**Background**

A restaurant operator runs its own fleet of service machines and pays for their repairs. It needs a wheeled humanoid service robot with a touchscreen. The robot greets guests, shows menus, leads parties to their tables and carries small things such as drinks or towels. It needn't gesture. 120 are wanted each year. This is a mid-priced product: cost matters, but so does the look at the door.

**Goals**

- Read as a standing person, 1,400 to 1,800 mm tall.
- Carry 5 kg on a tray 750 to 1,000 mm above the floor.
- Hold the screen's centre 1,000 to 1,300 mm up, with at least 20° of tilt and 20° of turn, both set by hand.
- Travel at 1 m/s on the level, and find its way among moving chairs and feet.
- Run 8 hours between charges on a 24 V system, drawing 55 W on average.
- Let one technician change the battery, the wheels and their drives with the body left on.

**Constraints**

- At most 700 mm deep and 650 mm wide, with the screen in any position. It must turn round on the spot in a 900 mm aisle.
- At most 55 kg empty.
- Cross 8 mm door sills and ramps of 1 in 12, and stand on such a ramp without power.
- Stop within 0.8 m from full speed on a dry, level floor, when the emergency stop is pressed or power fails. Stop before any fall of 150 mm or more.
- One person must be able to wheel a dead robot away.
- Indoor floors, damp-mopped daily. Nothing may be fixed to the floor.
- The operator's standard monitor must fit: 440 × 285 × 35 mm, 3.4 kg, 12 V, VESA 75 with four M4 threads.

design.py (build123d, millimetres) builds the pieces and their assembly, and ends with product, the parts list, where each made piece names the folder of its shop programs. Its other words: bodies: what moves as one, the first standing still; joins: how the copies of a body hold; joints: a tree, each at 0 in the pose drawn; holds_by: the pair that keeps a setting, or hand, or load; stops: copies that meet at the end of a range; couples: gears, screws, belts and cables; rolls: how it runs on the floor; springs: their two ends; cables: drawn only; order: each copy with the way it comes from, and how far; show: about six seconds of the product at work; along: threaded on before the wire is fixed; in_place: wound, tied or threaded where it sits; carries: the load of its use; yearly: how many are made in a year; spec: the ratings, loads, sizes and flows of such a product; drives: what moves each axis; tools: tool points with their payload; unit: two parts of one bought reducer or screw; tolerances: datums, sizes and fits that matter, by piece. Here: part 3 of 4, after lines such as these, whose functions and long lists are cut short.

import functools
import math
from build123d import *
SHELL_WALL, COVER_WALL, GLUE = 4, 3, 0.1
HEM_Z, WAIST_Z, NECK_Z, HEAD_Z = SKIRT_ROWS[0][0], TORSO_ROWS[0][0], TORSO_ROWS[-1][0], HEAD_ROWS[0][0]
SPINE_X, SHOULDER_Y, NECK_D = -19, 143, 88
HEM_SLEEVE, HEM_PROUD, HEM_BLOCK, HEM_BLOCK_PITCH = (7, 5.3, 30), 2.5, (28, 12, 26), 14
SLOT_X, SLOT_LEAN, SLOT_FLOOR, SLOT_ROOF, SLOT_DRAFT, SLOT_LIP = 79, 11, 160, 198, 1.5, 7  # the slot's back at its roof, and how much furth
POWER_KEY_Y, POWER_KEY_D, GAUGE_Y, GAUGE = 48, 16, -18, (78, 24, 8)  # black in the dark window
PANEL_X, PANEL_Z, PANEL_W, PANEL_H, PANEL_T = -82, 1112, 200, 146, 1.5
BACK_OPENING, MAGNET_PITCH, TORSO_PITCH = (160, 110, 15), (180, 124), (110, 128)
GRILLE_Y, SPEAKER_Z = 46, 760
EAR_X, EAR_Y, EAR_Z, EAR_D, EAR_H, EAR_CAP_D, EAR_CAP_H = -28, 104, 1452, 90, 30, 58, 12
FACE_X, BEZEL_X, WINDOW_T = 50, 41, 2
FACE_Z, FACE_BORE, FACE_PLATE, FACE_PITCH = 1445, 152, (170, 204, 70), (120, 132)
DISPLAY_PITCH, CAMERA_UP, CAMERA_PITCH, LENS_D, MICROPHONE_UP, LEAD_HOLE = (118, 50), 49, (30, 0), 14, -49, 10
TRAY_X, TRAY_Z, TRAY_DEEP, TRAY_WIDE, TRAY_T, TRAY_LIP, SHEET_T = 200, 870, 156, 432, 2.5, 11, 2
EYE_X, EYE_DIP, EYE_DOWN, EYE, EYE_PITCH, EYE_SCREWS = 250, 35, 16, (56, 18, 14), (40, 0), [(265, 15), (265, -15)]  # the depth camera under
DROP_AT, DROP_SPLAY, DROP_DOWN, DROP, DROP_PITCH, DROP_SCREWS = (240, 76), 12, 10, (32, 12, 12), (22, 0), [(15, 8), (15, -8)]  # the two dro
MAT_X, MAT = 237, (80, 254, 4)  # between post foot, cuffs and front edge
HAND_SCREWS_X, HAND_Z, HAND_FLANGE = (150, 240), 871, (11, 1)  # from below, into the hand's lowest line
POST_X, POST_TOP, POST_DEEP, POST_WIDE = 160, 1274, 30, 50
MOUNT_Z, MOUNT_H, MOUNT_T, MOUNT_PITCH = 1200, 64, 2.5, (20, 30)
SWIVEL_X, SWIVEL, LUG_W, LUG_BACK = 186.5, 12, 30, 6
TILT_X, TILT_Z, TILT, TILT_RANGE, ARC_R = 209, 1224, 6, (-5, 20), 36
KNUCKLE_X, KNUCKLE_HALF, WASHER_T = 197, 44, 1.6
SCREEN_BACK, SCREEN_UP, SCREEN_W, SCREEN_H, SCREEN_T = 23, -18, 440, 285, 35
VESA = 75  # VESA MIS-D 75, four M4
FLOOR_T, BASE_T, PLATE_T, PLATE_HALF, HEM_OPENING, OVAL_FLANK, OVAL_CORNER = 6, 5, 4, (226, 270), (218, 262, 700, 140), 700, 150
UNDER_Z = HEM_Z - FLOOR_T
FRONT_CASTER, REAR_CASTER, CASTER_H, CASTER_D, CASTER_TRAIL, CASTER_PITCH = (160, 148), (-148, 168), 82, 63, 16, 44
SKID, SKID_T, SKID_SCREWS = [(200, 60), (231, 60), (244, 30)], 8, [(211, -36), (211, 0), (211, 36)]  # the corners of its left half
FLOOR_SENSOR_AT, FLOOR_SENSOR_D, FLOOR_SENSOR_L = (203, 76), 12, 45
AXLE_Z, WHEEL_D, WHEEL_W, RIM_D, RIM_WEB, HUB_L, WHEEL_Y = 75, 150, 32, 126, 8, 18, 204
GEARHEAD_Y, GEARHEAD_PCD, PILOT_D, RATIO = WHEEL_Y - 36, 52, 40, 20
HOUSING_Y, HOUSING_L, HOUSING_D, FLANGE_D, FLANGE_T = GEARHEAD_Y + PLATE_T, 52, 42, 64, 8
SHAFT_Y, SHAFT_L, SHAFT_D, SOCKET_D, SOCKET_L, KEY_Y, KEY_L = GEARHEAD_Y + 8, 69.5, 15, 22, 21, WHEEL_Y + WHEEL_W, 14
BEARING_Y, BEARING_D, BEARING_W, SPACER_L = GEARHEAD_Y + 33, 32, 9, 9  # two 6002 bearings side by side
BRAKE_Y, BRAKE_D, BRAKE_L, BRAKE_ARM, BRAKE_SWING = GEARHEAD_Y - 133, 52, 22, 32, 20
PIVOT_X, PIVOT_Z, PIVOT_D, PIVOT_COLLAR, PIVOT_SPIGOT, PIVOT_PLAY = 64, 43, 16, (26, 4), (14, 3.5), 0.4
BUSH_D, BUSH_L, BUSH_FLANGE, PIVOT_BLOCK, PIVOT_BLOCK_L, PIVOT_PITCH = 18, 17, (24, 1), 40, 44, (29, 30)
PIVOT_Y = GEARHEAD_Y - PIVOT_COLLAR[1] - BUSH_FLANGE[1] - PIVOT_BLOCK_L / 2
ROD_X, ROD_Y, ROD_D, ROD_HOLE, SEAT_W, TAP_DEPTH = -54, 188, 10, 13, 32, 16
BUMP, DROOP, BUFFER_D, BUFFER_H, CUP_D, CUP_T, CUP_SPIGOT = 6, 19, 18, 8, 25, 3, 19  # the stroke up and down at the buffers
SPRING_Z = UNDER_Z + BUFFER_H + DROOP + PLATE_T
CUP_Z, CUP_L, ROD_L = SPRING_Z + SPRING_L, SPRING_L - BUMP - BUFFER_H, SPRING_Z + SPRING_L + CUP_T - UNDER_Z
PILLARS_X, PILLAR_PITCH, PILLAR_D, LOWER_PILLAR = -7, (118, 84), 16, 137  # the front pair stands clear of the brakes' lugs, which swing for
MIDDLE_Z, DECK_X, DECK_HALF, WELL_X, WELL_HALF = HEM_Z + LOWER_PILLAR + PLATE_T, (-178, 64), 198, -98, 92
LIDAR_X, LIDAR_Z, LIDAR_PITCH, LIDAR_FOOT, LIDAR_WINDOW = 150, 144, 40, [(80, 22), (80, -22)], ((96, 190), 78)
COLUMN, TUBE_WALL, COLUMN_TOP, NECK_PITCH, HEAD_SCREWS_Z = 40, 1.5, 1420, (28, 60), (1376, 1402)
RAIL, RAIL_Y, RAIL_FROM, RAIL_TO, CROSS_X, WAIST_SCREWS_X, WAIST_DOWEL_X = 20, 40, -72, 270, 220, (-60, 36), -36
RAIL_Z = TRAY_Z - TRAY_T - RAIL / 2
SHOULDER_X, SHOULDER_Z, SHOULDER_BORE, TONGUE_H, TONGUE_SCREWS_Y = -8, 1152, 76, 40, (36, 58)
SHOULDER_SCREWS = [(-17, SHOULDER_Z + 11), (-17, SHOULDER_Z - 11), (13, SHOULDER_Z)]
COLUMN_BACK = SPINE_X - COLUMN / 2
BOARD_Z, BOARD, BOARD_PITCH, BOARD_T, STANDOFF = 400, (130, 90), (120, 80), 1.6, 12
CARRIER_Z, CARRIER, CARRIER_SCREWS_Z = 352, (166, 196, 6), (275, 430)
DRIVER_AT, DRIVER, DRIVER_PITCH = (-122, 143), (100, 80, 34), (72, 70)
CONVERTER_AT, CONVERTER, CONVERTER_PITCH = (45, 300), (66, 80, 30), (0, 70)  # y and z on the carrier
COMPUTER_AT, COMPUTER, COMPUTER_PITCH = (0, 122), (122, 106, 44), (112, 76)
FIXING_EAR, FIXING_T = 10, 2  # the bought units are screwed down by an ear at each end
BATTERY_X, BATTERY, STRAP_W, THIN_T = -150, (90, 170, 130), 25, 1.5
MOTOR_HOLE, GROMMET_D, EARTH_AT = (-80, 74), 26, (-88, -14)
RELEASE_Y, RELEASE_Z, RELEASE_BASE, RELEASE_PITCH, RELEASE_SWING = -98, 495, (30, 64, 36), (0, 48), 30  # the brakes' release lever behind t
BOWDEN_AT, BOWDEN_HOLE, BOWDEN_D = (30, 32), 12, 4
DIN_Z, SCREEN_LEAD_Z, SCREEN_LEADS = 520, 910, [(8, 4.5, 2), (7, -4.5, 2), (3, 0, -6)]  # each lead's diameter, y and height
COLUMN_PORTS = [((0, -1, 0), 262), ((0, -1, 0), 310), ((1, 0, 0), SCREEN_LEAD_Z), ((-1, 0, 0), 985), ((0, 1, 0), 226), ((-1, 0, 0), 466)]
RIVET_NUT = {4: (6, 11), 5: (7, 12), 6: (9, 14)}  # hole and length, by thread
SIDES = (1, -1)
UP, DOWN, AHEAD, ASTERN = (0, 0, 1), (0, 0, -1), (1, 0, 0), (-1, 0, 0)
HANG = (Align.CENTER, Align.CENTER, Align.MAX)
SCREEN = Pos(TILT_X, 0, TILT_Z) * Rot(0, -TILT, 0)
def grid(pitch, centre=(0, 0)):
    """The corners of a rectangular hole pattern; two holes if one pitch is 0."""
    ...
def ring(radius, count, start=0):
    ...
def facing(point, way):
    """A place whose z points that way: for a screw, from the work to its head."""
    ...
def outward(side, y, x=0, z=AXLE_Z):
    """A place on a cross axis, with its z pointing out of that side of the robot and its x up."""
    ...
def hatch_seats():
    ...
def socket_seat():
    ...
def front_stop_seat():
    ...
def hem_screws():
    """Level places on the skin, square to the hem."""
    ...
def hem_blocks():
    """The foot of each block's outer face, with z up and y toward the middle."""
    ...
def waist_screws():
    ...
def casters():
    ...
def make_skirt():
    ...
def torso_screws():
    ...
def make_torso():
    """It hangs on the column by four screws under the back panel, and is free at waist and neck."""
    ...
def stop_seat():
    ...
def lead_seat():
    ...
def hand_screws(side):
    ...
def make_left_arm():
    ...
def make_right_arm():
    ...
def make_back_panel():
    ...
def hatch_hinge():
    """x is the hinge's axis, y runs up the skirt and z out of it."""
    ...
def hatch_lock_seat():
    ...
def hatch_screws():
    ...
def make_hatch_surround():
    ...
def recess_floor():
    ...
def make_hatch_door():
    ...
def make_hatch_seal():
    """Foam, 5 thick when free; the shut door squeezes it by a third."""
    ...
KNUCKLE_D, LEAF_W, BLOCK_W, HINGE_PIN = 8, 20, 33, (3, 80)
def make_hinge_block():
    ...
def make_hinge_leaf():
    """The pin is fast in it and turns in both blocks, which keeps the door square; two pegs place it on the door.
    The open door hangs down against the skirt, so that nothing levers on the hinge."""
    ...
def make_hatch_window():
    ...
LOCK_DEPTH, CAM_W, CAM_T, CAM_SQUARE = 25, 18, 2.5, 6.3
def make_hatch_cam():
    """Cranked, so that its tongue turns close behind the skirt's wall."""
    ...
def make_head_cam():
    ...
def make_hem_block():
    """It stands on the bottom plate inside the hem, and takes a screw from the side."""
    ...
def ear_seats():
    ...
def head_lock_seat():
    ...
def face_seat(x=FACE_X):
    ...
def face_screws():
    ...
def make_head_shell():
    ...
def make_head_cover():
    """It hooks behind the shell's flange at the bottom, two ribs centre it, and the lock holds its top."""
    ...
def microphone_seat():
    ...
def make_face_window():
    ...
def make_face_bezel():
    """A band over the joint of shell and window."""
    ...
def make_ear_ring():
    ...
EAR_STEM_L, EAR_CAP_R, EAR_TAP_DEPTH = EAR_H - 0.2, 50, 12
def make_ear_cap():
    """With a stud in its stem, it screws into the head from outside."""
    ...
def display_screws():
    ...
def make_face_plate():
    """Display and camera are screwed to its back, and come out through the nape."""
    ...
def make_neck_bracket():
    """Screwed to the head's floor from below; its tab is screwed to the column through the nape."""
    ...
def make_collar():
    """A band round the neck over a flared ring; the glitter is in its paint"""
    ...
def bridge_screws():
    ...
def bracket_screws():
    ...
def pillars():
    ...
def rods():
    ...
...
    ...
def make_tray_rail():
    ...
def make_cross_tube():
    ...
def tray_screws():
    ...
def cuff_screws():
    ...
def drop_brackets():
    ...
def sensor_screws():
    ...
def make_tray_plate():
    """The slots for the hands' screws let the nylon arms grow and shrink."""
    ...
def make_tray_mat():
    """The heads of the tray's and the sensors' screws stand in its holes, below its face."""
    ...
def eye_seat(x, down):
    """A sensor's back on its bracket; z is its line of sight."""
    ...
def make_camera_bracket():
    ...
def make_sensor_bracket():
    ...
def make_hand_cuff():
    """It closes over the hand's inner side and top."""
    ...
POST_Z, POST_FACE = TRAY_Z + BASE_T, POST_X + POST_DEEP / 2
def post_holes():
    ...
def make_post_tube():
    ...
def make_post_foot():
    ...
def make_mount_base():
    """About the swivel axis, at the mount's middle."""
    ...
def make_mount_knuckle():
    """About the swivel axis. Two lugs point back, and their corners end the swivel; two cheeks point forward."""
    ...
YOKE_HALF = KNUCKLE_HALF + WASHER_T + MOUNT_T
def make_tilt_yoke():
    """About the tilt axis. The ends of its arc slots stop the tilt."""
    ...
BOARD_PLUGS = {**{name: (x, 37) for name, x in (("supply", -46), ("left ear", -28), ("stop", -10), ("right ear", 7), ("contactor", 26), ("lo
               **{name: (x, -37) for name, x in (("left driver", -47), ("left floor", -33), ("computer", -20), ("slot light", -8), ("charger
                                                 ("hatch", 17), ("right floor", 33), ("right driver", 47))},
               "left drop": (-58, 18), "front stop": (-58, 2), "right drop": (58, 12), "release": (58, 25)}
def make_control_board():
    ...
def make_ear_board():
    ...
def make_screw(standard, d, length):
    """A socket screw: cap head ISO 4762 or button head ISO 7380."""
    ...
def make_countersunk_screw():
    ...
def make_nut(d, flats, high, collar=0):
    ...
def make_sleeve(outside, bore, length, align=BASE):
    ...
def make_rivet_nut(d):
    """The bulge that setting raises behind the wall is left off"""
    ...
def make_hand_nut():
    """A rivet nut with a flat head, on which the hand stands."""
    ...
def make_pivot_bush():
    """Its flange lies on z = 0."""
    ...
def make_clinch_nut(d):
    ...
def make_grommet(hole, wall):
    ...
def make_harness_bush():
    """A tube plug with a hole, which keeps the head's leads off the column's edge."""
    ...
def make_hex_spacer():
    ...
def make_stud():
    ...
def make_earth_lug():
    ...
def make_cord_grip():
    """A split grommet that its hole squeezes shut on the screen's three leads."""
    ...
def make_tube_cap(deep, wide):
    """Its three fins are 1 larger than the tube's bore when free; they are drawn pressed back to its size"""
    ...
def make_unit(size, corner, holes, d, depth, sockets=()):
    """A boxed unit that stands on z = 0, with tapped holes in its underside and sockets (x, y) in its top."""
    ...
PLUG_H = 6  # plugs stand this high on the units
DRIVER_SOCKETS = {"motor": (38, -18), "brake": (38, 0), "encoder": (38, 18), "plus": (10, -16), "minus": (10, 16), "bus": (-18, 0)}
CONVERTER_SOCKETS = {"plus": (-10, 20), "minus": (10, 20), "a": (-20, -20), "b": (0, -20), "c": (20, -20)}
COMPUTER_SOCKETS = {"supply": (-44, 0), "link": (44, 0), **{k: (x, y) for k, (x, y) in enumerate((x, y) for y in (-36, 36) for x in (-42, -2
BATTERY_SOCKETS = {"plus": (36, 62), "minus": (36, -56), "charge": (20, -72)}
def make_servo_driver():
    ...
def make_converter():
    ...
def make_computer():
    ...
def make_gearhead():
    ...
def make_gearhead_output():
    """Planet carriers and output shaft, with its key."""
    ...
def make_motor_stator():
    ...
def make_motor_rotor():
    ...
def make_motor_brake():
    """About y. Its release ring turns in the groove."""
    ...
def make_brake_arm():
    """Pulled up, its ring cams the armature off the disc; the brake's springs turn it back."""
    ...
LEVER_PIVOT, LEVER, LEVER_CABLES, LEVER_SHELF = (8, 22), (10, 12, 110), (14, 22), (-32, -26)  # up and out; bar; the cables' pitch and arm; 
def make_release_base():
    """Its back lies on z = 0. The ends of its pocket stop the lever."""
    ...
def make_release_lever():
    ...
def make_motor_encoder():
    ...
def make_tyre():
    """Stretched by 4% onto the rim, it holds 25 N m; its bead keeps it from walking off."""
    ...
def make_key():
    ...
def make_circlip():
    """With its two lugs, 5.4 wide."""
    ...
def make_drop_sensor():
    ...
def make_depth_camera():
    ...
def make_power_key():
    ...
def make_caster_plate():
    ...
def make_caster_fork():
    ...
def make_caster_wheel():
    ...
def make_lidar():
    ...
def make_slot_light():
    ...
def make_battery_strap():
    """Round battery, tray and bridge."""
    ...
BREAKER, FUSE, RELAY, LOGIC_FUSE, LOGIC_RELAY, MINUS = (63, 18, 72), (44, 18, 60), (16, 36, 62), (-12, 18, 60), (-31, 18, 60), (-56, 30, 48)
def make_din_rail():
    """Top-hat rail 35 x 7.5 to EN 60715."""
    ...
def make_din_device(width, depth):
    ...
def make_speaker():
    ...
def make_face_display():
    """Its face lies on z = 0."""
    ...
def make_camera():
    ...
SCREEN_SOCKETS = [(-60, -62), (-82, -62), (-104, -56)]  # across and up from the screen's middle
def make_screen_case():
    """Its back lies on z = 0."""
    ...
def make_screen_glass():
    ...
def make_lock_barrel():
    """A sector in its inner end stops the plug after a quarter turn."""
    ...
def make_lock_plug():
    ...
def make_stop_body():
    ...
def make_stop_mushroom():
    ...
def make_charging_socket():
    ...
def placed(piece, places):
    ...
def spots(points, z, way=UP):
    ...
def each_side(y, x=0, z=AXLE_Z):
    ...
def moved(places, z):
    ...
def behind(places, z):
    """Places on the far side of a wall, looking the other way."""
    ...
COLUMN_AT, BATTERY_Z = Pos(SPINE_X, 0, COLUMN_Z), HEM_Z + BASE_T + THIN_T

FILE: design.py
DIN_AT, CARRIER_AT = facing((COLUMN_BACK, 0, DIN_Z), ASTERN), facing((COLUMN_BACK, 0, CARRIER_Z), ASTERN)
SPEAKERS_AT = facing((SPINE_X + COLUMN / 2, 0, SPEAKER_Z), AHEAD)
SCREEN_AT = SCREEN * facing((SCREEN_BACK, 0, SCREEN_UP), AHEAD)
RAILS_AT = [facing((RAIL_FROM, side * RAIL_Y, RAIL_Z), AHEAD) for side in SIDES]
EYE_AT = Pos(0, 0, TRAY_Z - TRAY_T) * eye_seat(EYE_X, EYE_DOWN)
DROP_BRACKETS_AT = moved(drop_brackets(), TRAY_Z - TRAY_T)
DROPS_AT = [at * eye_seat(0, DROP_DOWN) for at in DROP_BRACKETS_AT]
BRAKES_AT, RELEASE_AT = spots(both_sides((0, BRAKE_Y)), AXLE_Z), facing((SPINE_X + COLUMN / 2, RELEASE_Y, RELEASE_Z), ASTERN)
PIVOT_ENDS = behind(each_side(GEARHEAD_Y, PIVOT_X, PIVOT_Z), PIVOT_L)
KEY_AT, GAUGE_AT = (recess_floor().offset(GLUE).location * Pos(-y, 0) for y in (POWER_KEY_Y, GAUGE_Y))
SHOULDERS = [outward(side, SHOULDER_Y, x, z) for side in SIDES for x, z in SHOULDER_SCREWS]
BRACKETS_AT = [Pos(0, 0, SHOULDER_Z) * Rot(turn, 0, 0) for turn in (0, 180)]
MOUNT_BOLTS = ([facing((SWIVEL_X, 0, MOUNT_Z + side * MOUNT_H / 2), (0, 0, side)) for side in SIDES]
               + [outward(side, YOKE_HALF, TILT_X, TILT_Z - z) for z in (0, ARC_R) for side in SIDES])
CONVERTER_SCREWS = [CARRIER_AT * Pos(*p) for p in converter_screws()]
CLINCH_NUTS = (spots(unit_screws() + [EARTH_AT], MIDDLE_Z - PLATE_T, DOWN) + behind(CONVERTER_SCREWS, 0)
               + spots(cuff_screws(), TRAY_Z - TRAY_T, DOWN) + spots(sensor_screws(), TRAY_Z - TRAY_T - SHEET_T, DOWN))
NECK_SCREWS = spots(grid(NECK_PITCH, (SPINE_X, 0)), HEAD_Z, DOWN)
DISPLAY_SCREWS = [face_seat() * Pos(*p) for p in display_screws()]
LOCKS = [hatch_lock_seat().location, head_lock_seat().location]

if __name__ == "__main__":
    assembly = Compound(children=[
        Pos(0, 0, UNDER_Z) * make_bottom_plate(),  # Bottom plate-1
        Pos(REAR_CASTER[0], 0, HEM_Z) * make_caster_bridge(),  # Caster bridge-1
        *placed(make_caster_bracket(), [Pos(FRONT_CASTER[0], 0, HEM_Z) * Rot(0, 0, turn) for turn in (0, 180)]),  # Caster bracket
        *placed(make_caster_plate(), spots(casters(), 0)),  # Caster plate
        *placed(make_caster_fork(), spots(casters(), 0)),  # Caster fork
        *placed(make_caster_wheel(), [outward(1, y, x - CASTER_TRAIL, CASTER_D / 2) for x, y in casters()]),  # Caster wheel
        *placed(make_screw("ISO7380", 5, 8), spots([p for c in casters() for p in grid((CASTER_PITCH, CASTER_PITCH), c)], CASTER_H - 2.5, DOWN)),  # Caster screw
        *placed(make_screw("ISO4762", 5, 10), spots(bracket_screws(), HEM_Z + BASE_T)),  # Chassis screw
        Pos(0, 0, UNDER_Z - SKID_T) * make_nose_skid(),  # Nose skid-1
        *placed(make_screw("ISO4762", 6, 12), spots(SKID_SCREWS, HEM_Z)),  # Skid screw
        *placed(make_sleeve(FLOOR_SENSOR_D, 0, FLOOR_SENSOR_L), spots(both_sides(FLOOR_SENSOR_AT), UNDER_Z)),  # Floor sensor
        *placed(make_nut(FLOOR_SENSOR_D, 18, 6), [at * Rot(0, 0, 30) for at in spots(both_sides(FLOOR_SENSOR_AT), HEM_Z)]),  # Sensor nut
        *placed(make_drive_carrier(), [Pos(0, 0, UNDER_Z - BASE_T), Pos(0, 0, UNDER_Z) * Rot(180, 0, 0)]),  # Drive carrier
        *placed(make_screw("ISO7380", 5, 10), spots(left_and_right(carrier_screws), UNDER_Z - BASE_T, DOWN) + spots(LIDAR_FOOT, LIDAR_FOOT_Z, DOWN)),  # Carrier screw
        *placed(make_sleeve(DOWEL[0], 0, DOWEL[1]), spots(left_and_right(pivot_dowels), UNDER_Z - BASE_T) + spots(left_and_right(carrier_dowels), HEM_Z, DOWN)),  # Drive dowel
        *placed(make_pivot_block(), spots(both_sides((PIVOT_X, PIVOT_Y)), UNDER_Z)),  # Pivot block
        *placed(make_screw("ISO7380", 5, 16), spots(left_and_right(pivot_screws), UNDER_Z - BASE_T, DOWN)),  # Pivot block screw
        *placed(make_pivot_bush(), each_side(PIVOT_Y + PIVOT_BLOCK_L / 2, PIVOT_X, PIVOT_Z) + behind(each_side(PIVOT_Y, PIVOT_X, PIVOT_Z), PIVOT_BLOCK_L / 2)),  # Pivot bush
        *placed(make_pivot_pin(), each_side(GEARHEAD_Y, PIVOT_X, PIVOT_Z)),  # Pivot pin
        *placed(make_sleeve(24, 8.4, 2), each_side(HOUSING_Y, PIVOT_X, PIVOT_Z)),  # Pivot washer
        *placed(make_screw("ISO7380", 8, 16), each_side(HOUSING_Y + 2, PIVOT_X, PIVOT_Z)),  # Pivot screw
        *placed(make_sleeve(22, 6.6, 2), PIVOT_ENDS),  # End washer
        *placed(make_screw("ISO7380", 6, 16), moved(PIVOT_ENDS, 2)),  # End screw
        Pos() * make_left_drive_plate(),  # Left drive plate-1
        Pos() * make_right_drive_plate(),  # Right drive plate-1
        *placed(make_motor_stator(), each_side(GEARHEAD_Y)),  # Motor stator
        *placed(make_motor_rotor(), each_side(GEARHEAD_Y)),  # Motor rotor
        *placed(make_motor_brake(), BRAKES_AT),  # Motor brake
        *placed(make_brake_arm(), BRAKES_AT),  # Brake arm
        *placed(make_motor_encoder(), each_side(GEARHEAD_Y)),  # Motor encoder
        *placed(make_gearhead(), each_side(GEARHEAD_Y)),  # Gearhead
        *placed(make_gearhead_output(), each_side(GEARHEAD_Y)),  # Gearhead output
        *placed(make_bearing_housing(), each_side(HOUSING_Y)),  # Bearing housing
        *placed(make_screw("ISO4762", 5, 20), [at * Pos(*p) for at in each_side(HOUSING_Y + FLANGE_T) for p in ring(GEARHEAD_PCD / 2, 4, 45)]),  # Gearhead screw
        *placed(make_sleeve(20.4, SHAFT_D, BEARING_W), each_side(BEARING_Y) + each_side(BEARING_Y + BEARING_W)),  # Bearing inner ring
        *placed(make_sleeve(BEARING_D, 21, BEARING_W), each_side(BEARING_Y) + each_side(BEARING_Y + BEARING_W)),  # Bearing outer ring
        *placed(make_circlip(), each_side(HOUSING_Y + CLIP_Z)),  # Circlip
        *placed(make_wheel_shaft(), each_side(SHAFT_Y)),  # Wheel shaft
        *placed(make_wheel_spacer(), each_side(BEARING_Y + 2 * BEARING_W)),  # Wheel spacer
        *placed(make_key(), each_side(KEY_Y)),  # Wheel key
        *placed(make_wheel_rim(), each_side(WHEEL_Y)),  # Wheel rim
        *placed(make_tyre(), each_side(WHEEL_Y)),  # Tyre
        *placed(make_sleeve(22, 6.6, 2), each_side(WHEEL_Y + WHEEL_W - RIM_WEB + HUB_L)),  # Wheel washer
        *placed(make_screw("ISO7380", 6, 16), each_side(WHEEL_Y + WHEEL_W - RIM_WEB + HUB_L + 2)),  # Wheel screw
        *placed(make_guide_rod(), spots(rods(), UNDER_Z)),  # Guide rod
        *placed(make_sleeve(BUFFER_D, ROD_D - 0.6, BUFFER_H), spots(rods(), UNDER_Z) + spots(rods(), SPRING_Z + BUMP)),  # Buffer
        *placed(make_suspension_spring(), spots(rods(), SPRING_Z)),  # Suspension spring
        *placed(make_spring_cup(), spots(rods(), CUP_Z)),  # Spring cup
        *placed(make_sleeve(15, 5.3, 1.2), spots(rods(), UNDER_Z + ROD_L)),  # Rod washer
        *placed(make_screw("ISO7380", 5, 12), spots(rods(), UNDER_Z - BASE_T, DOWN) + spots(rods(), UNDER_Z + ROD_L + 1.2)),  # Rod screw
        *placed(make_lower_pillar(), spots(pillars(), HEM_Z)),  # Lower pillar
        *placed(make_screw("ISO7380", 6, 20), spots(pillars(), UNDER_Z, DOWN)),  # Pillar screw
        Pos(0, 0, MIDDLE_Z) * make_middle_deck(),  # Middle deck-1
        *placed(make_grommet(GROMMET_D, PLATE_T), spots(both_sides(MOTOR_HOLE), MIDDLE_Z)),  # Grommet
        *placed(make_grommet(BOWDEN_HOLE, PLATE_T), spots(both_sides(BOWDEN_AT), MIDDLE_Z)),  # Bowden grommet
        Pos(*EARTH_AT, MIDDLE_Z) * Rot(0, 0, 180) * make_earth_lug(),  # Earth lug-1
        Pos(*EARTH_AT, MIDDLE_Z + 0.8) * make_screw("ISO7380", 4, 8),  # Earth screw-1
        *placed(make_servo_driver(), spots(both_sides(DRIVER_AT), MIDDLE_Z)),  # Servo driver
        Pos(*COMPUTER_AT, MIDDLE_Z) * make_computer(),  # Navigation computer-1
        Pos(*both_sides(COMPUTER_AT)[1], MIDDLE_Z) * make_computer(),  # Interface computer-1
        CARRIER_AT * make_board_carrier(),  # Board carrier-1
        CARRIER_AT * Pos(*converters()[0], SHEET_T) * make_converter(),  # Converter 12 V-1
        CARRIER_AT * Pos(*converters()[1], SHEET_T) * make_converter(),  # Converter 5 V-1
        *placed(make_screw("ISO7380", 4, 8), spots(unit_screws(), MIDDLE_Z + FIXING_T) + moved(CONVERTER_SCREWS, SHEET_T + FIXING_T)),  # Unit screw
        *placed(make_sleeve(4.2, 3, STANDOFF), [CARRIER_AT * Pos(*p) for p in board_screws()]),  # Standoff
        CARRIER_AT * Pos(0, BOARD_Z - CARRIER_Z, STANDOFF) * make_control_board(),  # Control board-1
        *placed(make_screw("ISO7380", 3, 6), [CARRIER_AT * Pos(*p, STANDOFF + BOARD_T) for p in board_screws()]),  # Board screw
        Pos(0, 0, LIDAR_FOOT_Z) * make_lidar_bracket(),  # Lidar bracket-1
        Pos(LIDAR_X, 0, LIDAR_Z) * make_lidar(),  # Lidar-1
        *placed(make_screw("ISO7380", 3, 10), spots(grid((LIDAR_PITCH, LIDAR_PITCH), (LIDAR_X, 0)), LIDAR_Z - PLATE_T, DOWN)),  # Lidar screw
        Pos(BATTERY_X, 0, HEM_Z + BASE_T) * make_battery_tray(),  # Battery tray-1
        *placed(make_clinch_nut(4), CLINCH_NUTS),  # Clinch nut M4
        *placed(make_screw("ISO4762", 5, 12), spots(bridge_screws(), BATTERY_Z)),  # Battery tray screw
        Pos(BATTERY_X, 0, BATTERY_Z) * make_unit(BATTERY, 6, [], 0, 0, BATTERY_SOCKETS.values()),  # Battery-1
        Pos(REAR_CASTER[0], 0, HEM_Z) * make_battery_strap(),  # Battery strap-1
        COLUMN_AT * make_column_tube(),  # Column tube-1
        Pos(PILLARS_X, 0, MIDDLE_Z) * make_column_foot(),  # Column foot-1
        Pos(WAIST_PLATE_X, 0, WAIST_PLATE_Z) * make_waist_plate(),  # Waist plate-1
        *placed(make_sleeve(DOWEL[0], 0, DOWEL[1]), spots(both_sides((WAIST_DOWEL_X, RAIL_Y)), WAIST_PLATE_Z)),  # Waist dowel
        facing((COLUMN_BACK, 0, PANEL_Z), ASTERN) * make_back_plate(),  # Back plate-1
        Pos(SPINE_X, 0, HEAD_Z - PLATE_T) * make_neck_plate(),  # Neck plate-1
        Pos(SPINE_X, 0, COLUMN_TOP) * make_harness_bush(),  # Harness bush-1
        *placed(make_screw("ISO4762", 6, 25), spots(pillars(), COLUMN_Z + WASHER_T)),  # Column bolt
        *placed(make_sleeve(12, 6.4, WASHER_T), spots(pillars(), COLUMN_Z)),  # Column washer
        *placed(make_grommet(PORT_D, TUBE_WALL), [COLUMN_AT * at for at in column_holes()[0][1]]),  # Column grommet
        *placed(make_rivet_nut(5), [COLUMN_AT * at for at in column_holes()[1][1]] + [Pos(POST_X, 0, POST_Z) * at for at in post_holes()[0][1]]),  # Rivet nut M5
        *placed(make_screw("ISO7380", 5, 12), [DIN_AT * Pos(x, 0, 1) for x in (10, -10)] + [SPEAKERS_AT * Pos(0, z, SHEET_T) for z in (-22, 22)]
                + [facing((POST_FACE + MOUNT_T, y, z), AHEAD) for y, z in grid(MOUNT_PITCH, (0, MOUNT_Z))]
                + [facing((COLUMN_BACK - SHEET_T, 0, z), ASTERN) for z in CARRIER_SCREWS_Z]),  # Tube screw
        DIN_AT * make_din_rail(),  # Mounting rail-1
        DIN_AT * Pos(-BREAKER[0], 0) * make_din_device(*BREAKER[1:]),  # Circuit breaker-1
        DIN_AT * Pos(-FUSE[0], 0) * make_din_device(*FUSE[1:]),  # Drive fuse-1
        DIN_AT * Pos(-LOGIC_FUSE[0], 0) * make_din_device(*LOGIC_FUSE[1:]),  # Logic fuse-1
        DIN_AT * Pos(-RELAY[0], 0) * make_din_device(*RELAY[1:]),  # Drive relay-1
        DIN_AT * Pos(-LOGIC_RELAY[0], 0) * make_din_device(*LOGIC_RELAY[1:]),  # Logic relay-1
        DIN_AT * Pos(-MINUS[0], 0) * make_din_device(*MINUS[1:]),  # Minus block-1
        facing((SPINE_X + COLUMN / 2, RELEASE_Y / 2, RELEASE_Z), AHEAD) * make_lever_plate(),  # Lever plate-1
        RELEASE_AT * make_release_base(),  # Release base-1
        RELEASE_AT * make_release_lever(),  # Release lever-1
        *placed(make_screw("ISO7380", 5, 12), [facing((SPINE_X + COLUMN / 2 + PLATE_T, y, z), AHEAD) for y in (0, RELEASE_Y) for _, z in grid(RELEASE_PITCH, (0, RELEASE_Z))]),  # Lever screw
        SPEAKERS_AT * make_speaker_plate(),  # Speaker plate-1
        *placed(make_speaker(), [SPEAKERS_AT * Pos(side * GRILLE_Y, 0, SHEET_T) for side in SIDES]),  # Speaker
        *placed(make_screw("ISO7380", 4, 10), behind([SPEAKERS_AT * Pos(*p) for side in SIDES for p in grid((0, 48), (side * GRILLE_Y, 0))], 0)),  # Speaker screw
        Pos() * make_skirt(),  # Skirt-1
        *placed(make_hem_block(), hem_blocks()),  # Hem block
        *placed(make_screw("ISO7380", 5, 16), moved(hem_block_screws(), FLOOR_T)),  # Block screw
        *placed(make_sleeve(*HEM_SLEEVE, HANG), moved(hem_screws(), HEM_PROUD)),  # Hem sleeve
        *placed(make_screw("ISO7380", 5, 40), moved(hem_screws(), HEM_PROUD)),  # Hem screw
        Pos(SLOT_X, 0, SLOT_ROOF) * Rot(0, -SLOT_DRAFT, 0) * Pos(-SLOT_X, 0, 0) * make_slot_light(),  # Slot light-1
        socket_seat().location * make_charging_socket(),  # Charging socket-1
        behind([socket_seat().location], SHELL_WALL + 0.05)[0] * make_nut(19, 23, 3),  # Socket nut-1
        Pos() * make_hatch_surround(),  # Hatch surround-1
        *placed(make_rivet_nut(4), [s.offset(-0.1).location for s in hatch_seats()] + face_screws() + ear_seats()),  # Rivet nut M4
        *placed(make_countersunk_screw(), moved(hatch_screws(), -0.02)),  # Hatch screw
        Pos() * make_hatch_door(),  # Hatch door-1
        Pos() * make_hatch_seal(),  # Hatch seal-1
        recess_floor().offset(GLUE).location * make_hatch_window(),  # Hatch window-1
        KEY_AT * Pos(0, 0, WINDOW_T) * make_power_key(),  # Power key-1
        behind([KEY_AT], 0)[0] * make_nut(POWER_KEY_D, 19, 3),  # Key nut-1
        behind([GAUGE_AT], GLUE)[0] * make_unit(GAUGE, 3, [], 0, 0),  # Battery gauge-1
        *placed(make_hinge_block(), [hatch_hinge().location * Pos(side * (LEAF_W + BLOCK_W + 0.6) / 2, 0) for side in SIDES]),  # Hinge block
        hatch_hinge().location * make_hinge_leaf(),  # Hinge leaf-1
        hatch_hinge().location * Rot(0, 90, 0) * Pos(0, 0, -HINGE_PIN[1] / 2) * make_sleeve(HINGE_PIN[0], 0, HINGE_PIN[1]),  # Hinge pin-1
        *placed(make_lock_barrel(), [LOCKS[0] * Rot(0, 0, -90), LOCKS[1]]),  # Lock barrel
        *placed(make_lock_plug(), [LOCKS[0] * Rot(0, 0, -90), LOCKS[1]]),  # Lock plug
        *placed(make_nut(16, 19, 3), behind(LOCKS[:1], COVER_WALL + 0.03) + behind(LOCKS[1:], 14)),  # Lock nut
        moved(LOCKS, -LOCK_DEPTH - CAM_T)[0] * make_hatch_cam(),  # Hatch cam-1
        moved(LOCKS, -LOCK_DEPTH - CAM_T)[1] * make_head_cam(),  # Head cam-1
        *placed(make_sleeve(12, 4.3, 1), behind(LOCKS, LOCK_DEPTH + CAM_T)),  # Cam washer
        *placed(make_screw("ISO7380", 4, 12), behind(LOCKS, LOCK_DEPTH + CAM_T + 1)),  # Cam screw
        *placed(make_tray_rail(), RAILS_AT),  # Tray rail
        facing((CROSS_X, RAIL_Y - RAIL / 2, RAIL_Z), (0, -1, 0)) * make_cross_tube(),  # Cross tube-1
        *placed(make_tube_cap(RAIL, RAIL), moved(RAILS_AT, RAIL_TO - RAIL_FROM)),  # Rail cap
        *placed(make_rivet_nut(6), [rail * at for rail in RAILS_AT for at in rail_holes()[0][1]] + behind(SHOULDERS, 0)),  # Rivet nut M6

        Pos() * make_torso(),  # Torso-1
        lead_seat().location * make_cord_grip(),  # Cord grip-1
        *placed(make_screw("ISO4762", 6, 10), spots(waist_screws(), RAIL_Z - RAIL / 2 + TUBE_WALL)),  # Waist screw
        *placed(make_hex_spacer(), [facing((COLUMN_BACK - PLATE_T, y, z), ASTERN) for y, z in grid(TORSO_PITCH, (0, PANEL_Z))]),  # Torso spacer
        *placed(make_countersunk_screw(), moved(torso_screws(), -0.02)),  # Torso screw
        *placed(make_shoulder_bracket(), BRACKETS_AT),  # Shoulder bracket
        *placed(make_screw("ISO4762", 6, 16), behind(SHOULDERS, PLATE_T)),  # Shoulder screw
        *placed(make_clinch_nut(5), [bracket * at for bracket in BRACKETS_AT for at in tongue_holes()]),  # Clinch nut M5
        *placed(make_screw("ISO4762", 5, 12), [facing((COLUMN_BACK - PLATE_T, y, z), ASTERN) for y, z in tongue_screws()]),  # Tongue screw
        Pos() * make_left_arm(),  # Left arm-1
        Pos() * make_right_arm(),  # Right arm-1
        *placed(make_hand_nut(), spots(left_and_right(hand_screws), HAND_Z, DOWN)),  # Hand nut
        *placed(make_screw("ISO7380", 5, 12), spots(left_and_right(hand_screws), TRAY_Z - TRAY_T, DOWN)),  # Hand screw
        *placed(make_sleeve(10, 0, 3), [facing((PANEL_X, y, z), AHEAD) for y, z in grid(MAGNET_PITCH, (0, PANEL_Z))]),  # Panel magnet
        facing((PANEL_X, 0, PANEL_Z), ASTERN) * make_back_panel(),  # Back panel-1
        *placed(make_stop_body(), [stop_seat().location, front_stop_seat().location]),  # Stop switch
        *placed(make_stop_mushroom(), [stop_seat().location, front_stop_seat().location]),  # Stop button
        *placed(make_nut(22, 26, 4), behind([stop_seat().location], SHELL_WALL + 0.75) + behind([front_stop_seat().location], SHELL_WALL + 0.15)),  # Stop nut
        Pos(TRAY_X, 0, TRAY_Z) * make_tray_plate(),  # Tray plate-1
        Pos(MAT_X, 0, TRAY_Z) * make_tray_mat(),  # Tray mat-1
        *placed(make_hand_cuff(), [Pos(TRAY_X, 0, TRAY_Z) * Rot(0, 0, turn) for turn in (0, 180)]),  # Hand cuff
        *placed(make_screw("ISO7380", 4, 8), spots(cuff_screws(), TRAY_Z + SHEET_T)),  # Cuff screw
        Pos(0, 0, TRAY_Z - TRAY_T) * make_camera_bracket(),  # Camera bracket-1
        *placed(make_screw("ISO7380", 4, 8), spots(sensor_screws(), TRAY_Z)),  # Bracket screw
        EYE_AT * make_depth_camera(),  # Depth camera-1
        *placed(make_screw("ISO7380", 3, 6), behind([EYE_AT * Pos(*p) for p in grid(EYE_PITCH)], SHEET_T)),  # Camera screw
        *placed(make_sensor_bracket(), DROP_BRACKETS_AT),  # Sensor bracket
        *placed(make_drop_sensor(), DROPS_AT),  # Drop sensor
        *placed(make_screw("ISO7380", 3, 6), behind([at * Pos(*p) for at in DROPS_AT for p in grid(DROP_PITCH)], SHEET_T)),  # Sensor screw
        *placed(make_screw("ISO7380", 6, 16), spots(tray_screws()[:4], POST_Z)),  # Post screw
        *placed(make_screw("ISO7380", 6, 12), spots(tray_screws()[4:], TRAY_Z)),  # Tray screw
        Pos(POST_X, 0, TRAY_Z) * make_post_foot(),  # Post foot-1
        Pos(POST_X, 0, POST_Z) * make_post_tube(),  # Post tube-1
        Pos(POST_X, 0, POST_TOP) * make_tube_cap(POST_DEEP, POST_WIDE),  # Post cap-1
        Pos(SWIVEL_X, 0, MOUNT_Z) * make_mount_base(),  # Mount base-1
        Pos(SWIVEL_X, 0, MOUNT_Z) * make_mount_knuckle(),  # Mount knuckle-1
        SCREEN * make_tilt_yoke(),  # Tilt yoke-1
        *placed(make_sleeve(12, 6.4, WASHER_T), moved(MOUNT_BOLTS, -MOUNT_T - WASHER_T) + MOUNT_BOLTS),  # Friction washer
        *placed(make_screw("ISO7380", 6, 16), moved(MOUNT_BOLTS, WASHER_T)),  # Mount bolt
        *placed(make_nut(6, 10, 5.2, 1.8), behind(MOUNT_BOLTS, 2 * MOUNT_T + WASHER_T)),  # Mount nut
        SCREEN_AT * make_screen_case(),  # Touchscreen case-1
        SCREEN_AT * make_screen_glass(),  # Touchscreen glass-1
        *placed(make_screw("ISO7380", 4, 10), behind([SCREEN_AT * Pos(*p) for p in grid((VESA, VESA))], MOUNT_T)),  # Screen screw
        Pos() * make_collar(),  # Collar-1
        Pos() * make_head_shell(),  # Head shell-1
        Pos(SPINE_X, 0, HEAD_Z + COVER_WALL) * make_neck_bracket(),  # Neck bracket-1
        *placed(make_sleeve(9, 4.3, 0.8), NECK_SCREWS),  # Neck washer
        *placed(make_screw("ISO7380", 4, 8), moved(NECK_SCREWS, 0.8)),  # Neck screw
        *placed(make_screw("ISO7380", 5, 12), [facing((COLUMN_BACK - MOUNT_T, 0, z), ASTERN) for z in HEAD_SCREWS_Z]),  # Head screw
        Pos() * make_head_cover(),  # Head cover-1
        *placed(make_ear_board(), ear_seats()),  # Ear board
        *placed(make_ear_ring(), ear_seats()),  # Ear ring
        *placed(make_ear_cap(), moved(ear_seats(), EAR_H)),  # Ear cap
        *placed(make_stud(), behind(ear_seats(), 10)),  # Ear screw
        face_seat() * make_face_plate(),  # Face plate-1
        facing((FACE_X, 0, FACE_Z), ASTERN) * make_face_display(),  # Face display-1
        facing((FACE_X, 0, FACE_Z + CAMERA_UP), ASTERN) * make_camera(),  # Camera-1
        *placed(make_clinch_nut(3), moved(DISPLAY_SCREWS, SHEET_T)),  # Clinch nut M3
        *placed(make_screw("ISO7380", 3, 6), behind(DISPLAY_SCREWS, FIXING_T)),  # Display screw
        *placed(make_screw("ISO7380", 4, 10), moved(face_screws(), SHEET_T)),  # Face screw
        face_seat(FACE_X + SHEET_T) * Pos(0, MICROPHONE_UP) * make_grommet(LEAD_HOLE, SHEET_T),  # Face grommet-1
        behind([microphone_seat().location], WINDOW_T + 0.2)[0] * make_sleeve(10, 0, 5),  # Microphone-1
        Pos() * make_face_window(),  # Face window-1
        Pos() * make_face_bezel(),  # Face bezel-1
    ])


# ================================================================ product
def made(name, material, finish, **more):
    return {name: {"folder": name.lower().replace(" ", "_"), "material": material, "finish": finish, **more}}


def bought(name, what, finish=None, material=None, grams=None, **more):
    words = {"finish": finish, "material": material, "grams": grams}
    return {name: {"bought": what, **{k: v for k, v in words.items() if v}, **more}}


def thread(d, pitch, z0, z1, points=((0, 0),), male=False):
    return [{"male": male, "d": d, "pitch": pitch, "from": [x, y, z0], "to": [x, y, z1]} for x, y in points]


def nos(name, first, last=None, step=1):
    return [f"{name}-{k}" for k in range(first, (last or first) + 1, step)]


def put(copies, way=UP, travel=40):
    return {"put": [copies] if isinstance(copies, str) else copies, "from": list(way), "travel": travel}


def via(copies, *moves):
    return {"put": [copies] if isinstance(copies, str) else copies, "path": [list(m) for m in moves]}


def group(name, first, *steps):
    return {"group": name, "steps": [{"put": [first] if isinstance(first, str) else first}, *steps]}


def out_of(place, length=1):
    return Plane(place).z_dir * length


def hinge(name, on, moves, at, axis, **more):
    return {"name": name, "type": "hinge", "on": on, "moves": moves, "at": list(at), "axis": list(axis), **more}


SAME = None  # in a cable's corner: as at the corner before


def cable(d, colour, *route, start="frame", end="frame", riding=0):
    """A cable from plug to plug, with its corners rounded. So many of its first bends ride on the body that it starts from."""
    corners = [Vector(route[0])]
    for point in route[1:]:
        corners.append(Vector(*(old if new is SAME else new for old, new in zip(corners[-1], point))))
    ways = [(b - a).normalized() for a, b in zip(corners, corners[1:])]
    wants = [0, *(3.2 * d * math.tan(math.radians(a.get_angle(b)) / 2) for a, b in zip(ways, ways[1:])), 0]
    room = [min(1, 0.97 * (b - a).length / (p + q)) if p + q else 1 for a, b, p, q in zip(corners, corners[1:], wants, wants[1:])]
    through = [[start, corners[0], ways[0]]]
    for k in range(1, len(corners) - 1):
        back, body = wants[k] * min(room[k - 1], room[k]), start if k <= riding else "frame"
        through += [[body, corners[k] - ways[k - 1] * back, ways[k - 1]], [body, corners[k] + ways[k] * back, ways[k]]]
    through.append([end, corners[-1], ways[-1]])
    return {"d": d, "finish": f"{colour} rubber", "through": [[body, [round(v, 1) for v in at], [round(v, 3) for v in way]] for body, at, way in through]}


def plug(centre, side, socket, top):
    return Vector(centre[0] + socket[0], side * centre[1] + socket[1], top + PLUG_H)


def driver(side, name):
    return plug(DRIVER_AT, side, DRIVER_SOCKETS[name], MIDDLE_Z + DRIVER[2])


def computer(side, name):
    return plug(COMPUTER_AT, side, COMPUTER_SOCKETS[name], MIDDLE_Z + COMPUTER[2])


def battery(name):
    return plug((BATTERY_X, 0), 1, BATTERY_SOCKETS[name], BATTERY_Z + BATTERY[2])


def converter(side, name):
    return (CARRIER_AT * Pos(*converters()[SIDES.index(side)], SHEET_T) * Pos(*CONVERTER_SOCKETS[name], CONVERTER[2] + PLUG_H)).position


def board(name):
    return (CARRIER_AT * Pos(0, BOARD_Z - CARRIER_Z, STANDOFF) * Pos(*BOARD_PLUGS[name], BOARD_T + 1)).position


def terminal(device, depth, end, y=0):
    return Vector(COLUMN_BACK - depth, device[0] + y, DIN_Z + end * 40)


def on_lever(across, up, out):
    return (RELEASE_AT * Pos(across, up, out)).position


def at_z(point, z):
    return Vector(Vector(point).X, Vector(point).Y, z)


def down_to(socket, z):
    """The end of a route: across at that height, and into an upright plug."""
    return at_z(socket, z), socket


def in_to(socket, x):
    """The end of a route: across at that depth, and into a plug that faces the hatch."""
    return (x, socket.Y, socket.Z), socket


def over(a, b, z):
    return a, (SAME, SAME, z), *down_to(b, z)


def rail_to_driver(start, z, side, y, name):
    return start, (SAME, SAME, z), (SAME, side * y, SAME), (SAME, SAME, 300), *down_to(driver(side, name), 250)


def rail_to_carrier(start, z, x, socket):
    return start, (SAME, SAME, z), (x, socket.Y, SAME), *in_to(socket, x)


def through_deck(side, lane, low, high):
    """Up through the deck's grommet on that side."""
    return (MOTOR_HOLE[0] + lane[0], side * (MOTOR_HOLE[1] + lane[1]), low), (SAME, SAME, high)


def up_column(port, shift, lane, high):
    """In by a port, a little off its middle, and up a lane that keeps clear of the rivet nuts."""
    way, z = COLUMN_PORTS[port]
    mouth = Vector(SPINE_X, 0, z + shift[1]) + Vector(way).cross(Vector(UP)) * shift[0]
    return mouth + Vector(way) * 58, mouth + Vector(way) * 3, (SPINE_X + lane[0], lane[1], z + 45), (SAME, SAME, high)


def side_port(start, port, shift, lane, high):
    return start, (SAME, SAME, COLUMN_PORTS[port][1] + shift[1]), *up_column(port, shift, lane, high)


def to_face(up, unit):
    return (SPINE_X + 26, 0, FACE_Z + up), (FACE_X - unit[2] - PLUG_H, SAME, SAME)


def to_screen(k, x):
    """Out through the cord grip, and in a bow behind the forearm, which gives the slack for tilt and swivel."""
    _, y, up = SCREEN_LEADS[k]
    socket, ahead = ((SCREEN_AT * Pos(*SCREEN_SOCKETS[k], -z)).position for z in (4, 30))
    return (SAME, y, SCREEN_LEAD_Z + up), (x, SAME, SAME), (x + 4, -114, 902 + 5 * k), (168 - 4 * k, -84 - 8 * k, 1005 + 9 * k), ahead - Vector(0, 0, 22), socket


def bowden(side):
    """From the brake's arm straight up through the deck, where it slides as the wheel moves, and round the column's front to the lever."""
    nipple = on_lever(-side * LEVER_CABLES[0] / 2, LEVER_PIVOT[0] - 3, LEVER_PIVOT[1] + LEVER_CABLES[1])
    return ((BRAKE_ARM - 1, side * BRAKE_Y, AXLE_Z + 4), (SAME, SAME, 112), (BOWDEN_AT[0], side * BOWDEN_AT[1], 145), (SAME, SAME, 250),
            (SAME, -45 + side * 7, 345), *down_to(nipple, 420))


def from_drop_sensor(side, socket):
    """Under the tray's rail, down between the speakers, and round the switchgear to the board."""
    return ((DROPS_AT[SIDES.index(side)] * Pos(-side * DROP[0] / 2, 0, DROP[2] / 2)).position, (247, side * (RAIL_Y + 8), 843), (58, SAME, SAME), (54, side * 6, 812), (SAME, SAME, 705),
            (-24, side * 78, 640), (SAME, SAME, 471), (-84, SAME, SAME), (SAME, SAME, socket.Z + 14), *in_to(socket, -84))


def to_hatch_plug(unit, depth, terminal_x, pin):
    """One of four wires: down the door, and in a loop that lets it hang open."""
    shift = 2.5 * (2.5 - pin)
    return ((unit * Pos(terminal_x, 0, -depth)).position, (-155, SAME, SAME), (-186, 97 + shift, 345), (-160, SAME, 335), (-150, SAME, 450), (shift - 100, SAME, 450),
            (SAME, SAME, 385), *in_to(board("hatch") + Vector(0, shift, 0), shift - 100))


WHITE, BLACK, ZINC, ALU = "white paint", "black paint", "zinc steel", "aluminium"
STEEL, SHEET_ALU, BAR_ALU = "mild steel S235", "aluminium 5052-H32", "aluminium 6061-T6"
GEAR_MOTOR = "brushless gear motor 24 V 90 W 3000 rpm with 20:1 planetary gearbox, spring-applied brake 0.12 N m 5 W with hand release, Hall sensors and 1000-line encoder"
CASTER, CAM_LOCK = "plate swivel caster 63 mm, polyurethane, 50 kg", "cam lock 16 x 23 with wing key"
TOUCHSCREEN, STOP = "19 inch capacitive touch monitor 12 V 18 W, VESA 75", "emergency stop button 22 mm, latching, two NC contacts 24 V 3 A"
RELEASE = "latching hand lever for two Bowden cables, with NC limit switch 24 V 3 A"
HANDS = (("left", 1, 1), ("right", -1, 2))  # name, side, copy
MOTOR_PARTS = ("Gearhead", "Gearhead output", "Motor stator", "Motor rotor", "Motor brake", "Brake arm", "Motor encoder")
SWITCHGEAR = ["Circuit breaker-1", "Drive fuse-1", "Drive relay-1", "Logic fuse-1", "Logic relay-1", "Minus block-1"]
SOCKET_BACK = socket_seat().offset(-20).origin


def drive_steps(hand, side, k):
    out, inward = (0, side, 0), (0, -side, 0)
    return [
        group(f"{hand} shaft", f"Wheel shaft-{k}", *[put([f"Bearing inner ring-{n}", f"Bearing outer ring-{n}"], out, 55) for n in (k, k + 2)]),
        group(f"{hand} hub", f"Bearing housing-{k}", put(f"@{hand} shaft", out, 60), put(f"Circlip-{k}", out, 40)),
        group(f"{hand} wheel", f"Wheel rim-{k}", put(f"Tyre-{k}", out, 50)),
        group(f"{hand} swing arm", f"{hand.title()} drive plate-1", put(f"Pivot pin-{k}", inward, 20), put(f"Pivot washer-{k}", out, 20), put(f"Pivot screw-{k}", out, 25),
              put([f"{part}-{k}" for part in MOTOR_PARTS], inward, 90),
              put(f"@{hand} hub", out, 40), put(nos("Gearhead screw", 4 * k - 3, 4 * k), out, 90), put(f"Wheel spacer-{k}", out, 35),
              put(f"Wheel key-{k}", UP, 40), put(f"@{hand} wheel", out, 55), put(f"Wheel washer-{k}", out, 10), put(f"Wheel screw-{k}", out, 25)),
        group(f"{hand} pivot", f"Pivot block-{k}", put(f"Pivot bush-{k}", out, 25), put(f"Pivot bush-{k + 2}", inward, 25), put(nos("Drive dowel", 2 * k - 1, 2 * k), DOWN, 20)),
        group(f"{hand} rod", f"Guide rod-{k}", put(f"Buffer-{k + 2}", UP, 50)),
        group(f"{hand} drive", f"Drive carrier-{k}", put(f"@{hand} pivot", UP, 20), put(nos("Pivot block screw", 4 * k - 3, 4 * k), DOWN, 25),
              put(f"@{hand} swing arm", out, 215), put(f"End washer-{k}", inward, 120), put(f"End screw-{k}", inward, 120),
              put(f"Buffer-{k}", ASTERN, 60), put(f"@{hand} rod", UP, 140), put(f"Rod screw-{k}", DOWN, 20),
              put(f"Suspension spring-{k}", UP, 110), put(f"Spring cup-{k}", UP, 100), put(f"Rod washer-{k}", UP, 70), put(f"Rod screw-{k + 2}", UP, 80)),
    ]


def lock_steps(k, cam, *way_out):
    into = out_of(LOCKS[k - 1], -1)
    return [put([f"Lock barrel-{k}", f"Lock plug-{k}"], -into, 45),
            *[via(copy, into * 40, *way_out) for copy in (f"Lock nut-{k}", cam, f"Cam washer-{k}", f"Cam screw-{k}")]]


product = {
    "name": "Humanoid greeter and waiter robot with touchscreen",
    "yearly": 120,
    "pieces": {
        **made("Skirt", "PA6", WHITE), **made("Torso", "PA6", WHITE), **made("Left arm", "PA6", WHITE), **made("Right arm", "PA6", WHITE),
        **made("Head shell", "PA6", WHITE), **made("Head cover", "PA12", WHITE), **made("Face bezel", "PA12", WHITE),
        **made("Hatch surround", "ABS", "white plastic"), **made("Hatch door", "ABS", "white plastic"),
        **made("Hinge block", "PA12", "white plastic"), **made("Hinge leaf", "PA12", "white plastic"), **made("Collar", "PA12", "#8a8a8e paint"),
        **made("Face window", "acrylic", "#08080a plastic"), **made("Hatch window", "acrylic", "#08080a plastic"),
        **made("Ear ring", "acrylic", "#ffb3ab plastic"), **made("Ear cap", "ABS", "white plastic", threads=thread(4, 0.7, -EAR_STEM_L, EAR_TAP_DEPTH - EAR_STEM_L)),
        **made("Face plate", SHEET_ALU, BLACK),
        **made("Back panel", "steel DC01", WHITE), **made("Hatch cam", STEEL, ZINC), **made("Head cam", STEEL, ZINC), **made("Hem block", BAR_ALU, ALU),
        **made("Bottom plate", STEEL, "dark grey paint"), **made("Caster bridge", STEEL, ZINC), **made("Caster bracket", STEEL, ZINC), **made("Nose skid", STEEL, BLACK),
        **made("Drive carrier", STEEL, ZINC), **made("Left drive plate", STEEL, ZINC), **made("Right drive plate", STEEL, ZINC),
        **made("Pivot block", BAR_ALU, ALU), **made("Pivot pin", "steel C45", "blackened steel"), **made("Bearing housing", BAR_ALU, ALU),
        **made("Wheel shaft", "steel C45", "blackened steel"), **made("Wheel spacer", BAR_ALU, ALU), **made("Wheel rim", BAR_ALU, ALU),
        **made("Guide rod", BAR_ALU, ALU), **made("Spring cup", BAR_ALU, ALU), **made("Suspension spring", "spring steel", "blackened steel"),
        **made("Lower pillar", BAR_ALU, ALU, threads=thread(6, 1, 0, TAP_DEPTH) + thread(6, 1, LOWER_PILLAR, LOWER_PILLAR - TAP_DEPTH)),
        **made("Middle deck", STEEL, ZINC), **made("Board carrier", SHEET_ALU, ALU), **made("Lidar bracket", SHEET_ALU, ALU),
        **made("Battery tray", "steel DC01", ZINC), **made("Speaker plate", SHEET_ALU, ALU), **made("Lever plate", SHEET_ALU, ALU), **made("Sensor bracket", SHEET_ALU, WHITE),
        **made("Column tube", STEEL, BLACK), **made("Column foot", STEEL, BLACK), **made("Waist plate", STEEL, BLACK), **made("Neck plate", STEEL, BLACK),
        **made("Back plate", STEEL, BLACK), **made("Shoulder bracket", SHEET_ALU, ALU), **made("Neck bracket", STEEL, ZINC), **made("Camera bracket", SHEET_ALU, WHITE),
        **made("Tray rail", STEEL, WHITE), **made("Cross tube", STEEL, WHITE), **made("Tray plate", SHEET_ALU, WHITE), **made("Hand cuff", SHEET_ALU, WHITE),
        **made("Post tube", "aluminium 6063-T6", WHITE), **made("Post foot", BAR_ALU, WHITE),
        **made("Mount base", STEEL, ZINC), **made("Mount knuckle", STEEL, ZINC), **made("Tilt yoke", STEEL, ZINC),
        **made("Control board", "FR4", "green plastic"), **made("Ear board", "FR4", "white plastic"),

        **bought("Motor stator", GEAR_MOTOR, BLACK, "steel", 750), **bought("Motor rotor", GEAR_MOTOR, "steel", "steel", 220),
        **bought("Motor brake", GEAR_MOTOR, BLACK, "steel", 200), **bought("Motor encoder", GEAR_MOTOR, "black plastic", "ABS", 60), **bought("Gearhead output", GEAR_MOTOR, "steel", "steel", 280),
        **bought("Gearhead", GEAR_MOTOR, ALU, "steel", 560, threads=thread(5, 0.8, 0, -10, ring(GEARHEAD_PCD / 2, 4, 45))),
        **bought("Brake arm", GEAR_MOTOR, ZINC, "steel", 10), **bought("Release lever", RELEASE, "red plastic", "PA6-GF30", 35),
        **bought("Release base", RELEASE, "black plastic", "PA6-GF30", 95, threads=thread(5, 0.8, 0, 10, grid(RELEASE_PITCH))),
        **bought("Caster plate", CASTER, ZINC, "steel", 85), **bought("Caster fork", CASTER, ZINC, "steel", 80), **bought("Caster wheel", CASTER, "dark grey plastic", "polyurethane", 70),
        **bought("Tyre", "stretch-on solid rubber tyre 150 x 32 with a bead, for a rim of 126", "black rubber", "rubber", 200),
        **bought("Bearing inner ring", "BEARING 6002"), **bought("Bearing outer ring", "BEARING 6002"),  # ordered as 2RS, with a rubber seal on each side
        **bought("Circlip", "circlip DIN 472 32 x 1.2", "blackened steel", "spring steel", 3, flexible=True),
        **bought("Wheel key", "parallel key DIN 6885 A 5 x 5 x 14", "steel", "steel", 2.5), **bought("Wheel washer", "washer ISO 7094 M6", ZINC, "steel", 5),
        **bought("Pivot bush", "flanged polymer plain bush 16 x 18 x 17", "dark grey plastic", "PA6-GF30", 1.6),
        **bought("Pivot washer", "washer ISO 7093 M8", ZINC, "steel", 6), **bought("End washer", "washer ISO 7094 M6", ZINC, "steel", 5),
        **bought("Buffer", "polyurethane rubber buffer ring 18 x 10 x 8, 90 Shore A", "black rubber", "rubber", 1.7),
        **bought("Bowden grommet", "rubber grommet, hole 12, panel 4", "black rubber", "rubber", 0.8),
        **bought("Grommet", "rubber grommet, hole 26, panel 4", "black rubber", "rubber", 3), **bought("Column grommet", "rubber grommet, hole 25, panel 1.5", "black rubber", "rubber", 2),
        **bought("Harness bush", "finned tube plug 40 x 40 with cable hole", "black plastic", "LDPE", 4),
        **bought("Cord grip", "split rubber cord grip grommet for three leads, hole 26, panel 4", "black rubber", "rubber", 4),
        **bought("Servo driver", "brushless servo driver 24 V 10 A, RS-485, with inrush limiter, brake output and hard-wired enable input", BLACK, "aluminium", 260),
        **bought("Converter 12 V", "DC-DC converter 24 V to 12 V 8 A", ALU, "aluminium", 220),
        **bought("Converter 5 V", "DC-DC converter 24 V to 5 V 5 A", ALU, "aluminium", 200),
        **bought("Navigation computer", "fanless navigation computer 12 V 10 W with inertial sensor", "dark grey paint", "aluminium", 520),
        **bought("Interface computer", "fanless Android computer 12 V 6 W with Wi-Fi, 4G and audio amplifier", "dark grey paint", "aluminium", 420),
        **bought("Lidar", "2D lidar 905 nm 20 m 5 V 2 W", "black plastic", "PC", 190, threads=thread(3, 0.5, 0, 7, grid((LIDAR_PITCH, LIDAR_PITCH)))),
        **bought("Depth camera", "USB depth camera module 5 V 2 W", "white plastic", "ABS", 30, threads=thread(3, 0.5, 0, 6, grid(EYE_PITCH))),
        **bought("Floor sensor", "optical floor sensor M12 24 V 0.5 W, PNP, with background suppression", "chrome", "brass", 25, threads=thread(FLOOR_SENSOR_D, 1, 0, 35, male=True)),
        **bought("Drop sensor", "time-of-flight distance switch 2 m 24 V 0.6 W, PNP, class 1", "white plastic", "ABS", 15, threads=thread(3, 0.5, 0, 6, grid(DROP_PITCH))),
        **bought("Power key", "piezo push button 16 mm 24 V, momentary", BLACK, "aluminium", 10, threads=thread(POWER_KEY_D, 1, 0, -12, male=True)),
        **bought("Key nut", "panel nut M16 x 1", ZINC, "steel", 3, threads=thread(POWER_KEY_D, 1, 0, 3)),
        **bought("Battery gauge", "LED battery gauge module 24 V 0.1 W", "black plastic", "PC", 12),
        **bought("Earth lug", "crimp ring terminal M4 for 2.5 mm2", "tin", "copper", 1),
        **bought("Battery", "lithium-ion battery pack 24 V 20 Ah with protection board and thermistor", "blue plastic", "ABS", 3200),
        **bought("Battery strap", "hook-and-loop webbing strap 25", "black fabric", "webbing", 15, flexible=True),
        **bought("Mounting rail", "top-hat rail EN 60715 35 x 7.5 x 152", ZINC, "steel", 50),
        **bought("Circuit breaker", "DC circuit breaker 24 V 20 A", "light grey plastic", "PA6", 110),
        **bought("Drive fuse", "fuse holder with fuse 24 V 16 A", "light grey plastic", "PA6", 60),
        **bought("Logic fuse", "fuse holder with fuse 24 V 5 A", "light grey plastic", "PA6", 60),
        **bought("Drive relay", "DC contactor 24 V 25 A with mirror contact, coil 24 V 2 W", "light grey plastic", "PA6", 200),
        **bought("Logic relay", "relay 24 V 10 A, coil 24 V 0.5 W", "light grey plastic", "PA6", 60),
        **bought("Minus block", "distribution terminal block 24 V 40 A, twelve ways", "blue plastic", "PA6", 50),
        **bought("Speaker", "boxed speaker 4 ohm 5 W", "black plastic", "ABS", 130, threads=thread(4, 0.7, 0, 10, grid((0, 48)))),
        **bought("Slot light", "red LED strip in PVC sleeve 24 V 2 W", "#ff4a3c plastic", "PVC", 60),
        **bought("Charging socket", "three-pin panel socket M19 24 V 10 A", "chrome", "zinc", 25, threads=thread(19, 1, 0, -13, male=True)),
        **bought("Socket nut", "panel nut M19 x 1", "chrome", "brass", 4, threads=thread(19, 1, 0, 3)),
        **bought("Lock barrel", CAM_LOCK, "chrome", "zinc", 18, threads=thread(16, 1, 0, -20, male=True)),
        **bought("Lock plug", CAM_LOCK, "chrome", "zinc", 22, threads=thread(4, 0.7, -27.4, -15)),
        **bought("Lock nut", "panel nut M16 x 1", ZINC, "steel", 3, threads=thread(16, 1, 0, 3)),
        **bought("Stop switch", STOP, "black plastic", "PA6", 35, threads=thread(22, 1, 0, -14, male=True)), **bought("Stop button", STOP, "#b01414 plastic", "PC", 8),
        **bought("Stop nut", "panel nut M22 x 1", "black plastic", "PA6", 2, threads=thread(22, 1, 0, 4)),
        **bought("Touchscreen case", TOUCHSCREEN, "white plastic", "ABS", 2500, threads=thread(4, 0.7, 0, 10, grid((VESA, VESA)))),
        **bought("Touchscreen glass", TOUCHSCREEN, "#0a0a10 plastic", "glass", 870),
        **bought("Face display", "LED matrix display 128 x 70 5 V 3 W", "black plastic", "PC", 110),
        **bought("Camera", "USB camera module 1 megapixel 5 V 0.5 W", "black plastic", "ABS", 15),
        **bought("Face grommet", "rubber grommet, hole 10, panel 2", "black rubber", "rubber", 0.5),
        **bought("Microphone", "electret microphone module 5 V", "black plastic", "ABS", 4),
        **bought("Rail cap", "finned tube plug 20 x 20", "white plastic", "LDPE", 2), **bought("Post cap", "finned tube plug 50 x 30", "white plastic", "LDPE", 6),
        **{k: v for d, pitch, grams in ((4, 0.7, 1.2), (5, 0.8, 1.8), (6, 1, 3.5))
           for k, v in bought(f"Rivet nut M{d}", f"flush blind rivet nut M{d}", ZINC, "steel", grams, threads=thread(d, pitch, 0, -RIVET_NUT[d][1])).items()},
        **bought("Hatch seal", "self-adhesive EPDM foam strip 6 x 5", "grey rubber", "foam", 4),
        **bought("Tray mat", "self-adhesive rubber mat 80 x 254 x 4, cut with eight holes", "black rubber", "rubber", 95),
        **bought("Hand nut", "flat-head blind rivet nut M5", ZINC, "steel", 2.3, threads=thread(5, 0.8, HAND_FLANGE[1], -RIVET_NUT[5][1])),
        **bought("Rod washer", "washer ISO 7093 M5", ZINC, "steel", 1.5), **bought("Cam washer", "washer ISO 7093 M4", ZINC, "steel", 0.8),
        **bought("Hem sleeve", "spacer sleeve 7 x 5.3 x 30", ZINC, "steel", 4),
        **bought("Torso spacer", "hexagon spacer M4 x 35, male and female", "brass", "brass", 11, threads=thread(4, 0.7, 0, -6, male=True) + thread(4, 0.7, 35, 21)),
        **bought("Mount bolt", "ISO7380 M6x16", "blackened steel"), **bought("Hatch screw", "ISO10642 M4x16", "blackened steel"), **bought("Hem screw", "ISO7380 M5x40", ZINC),
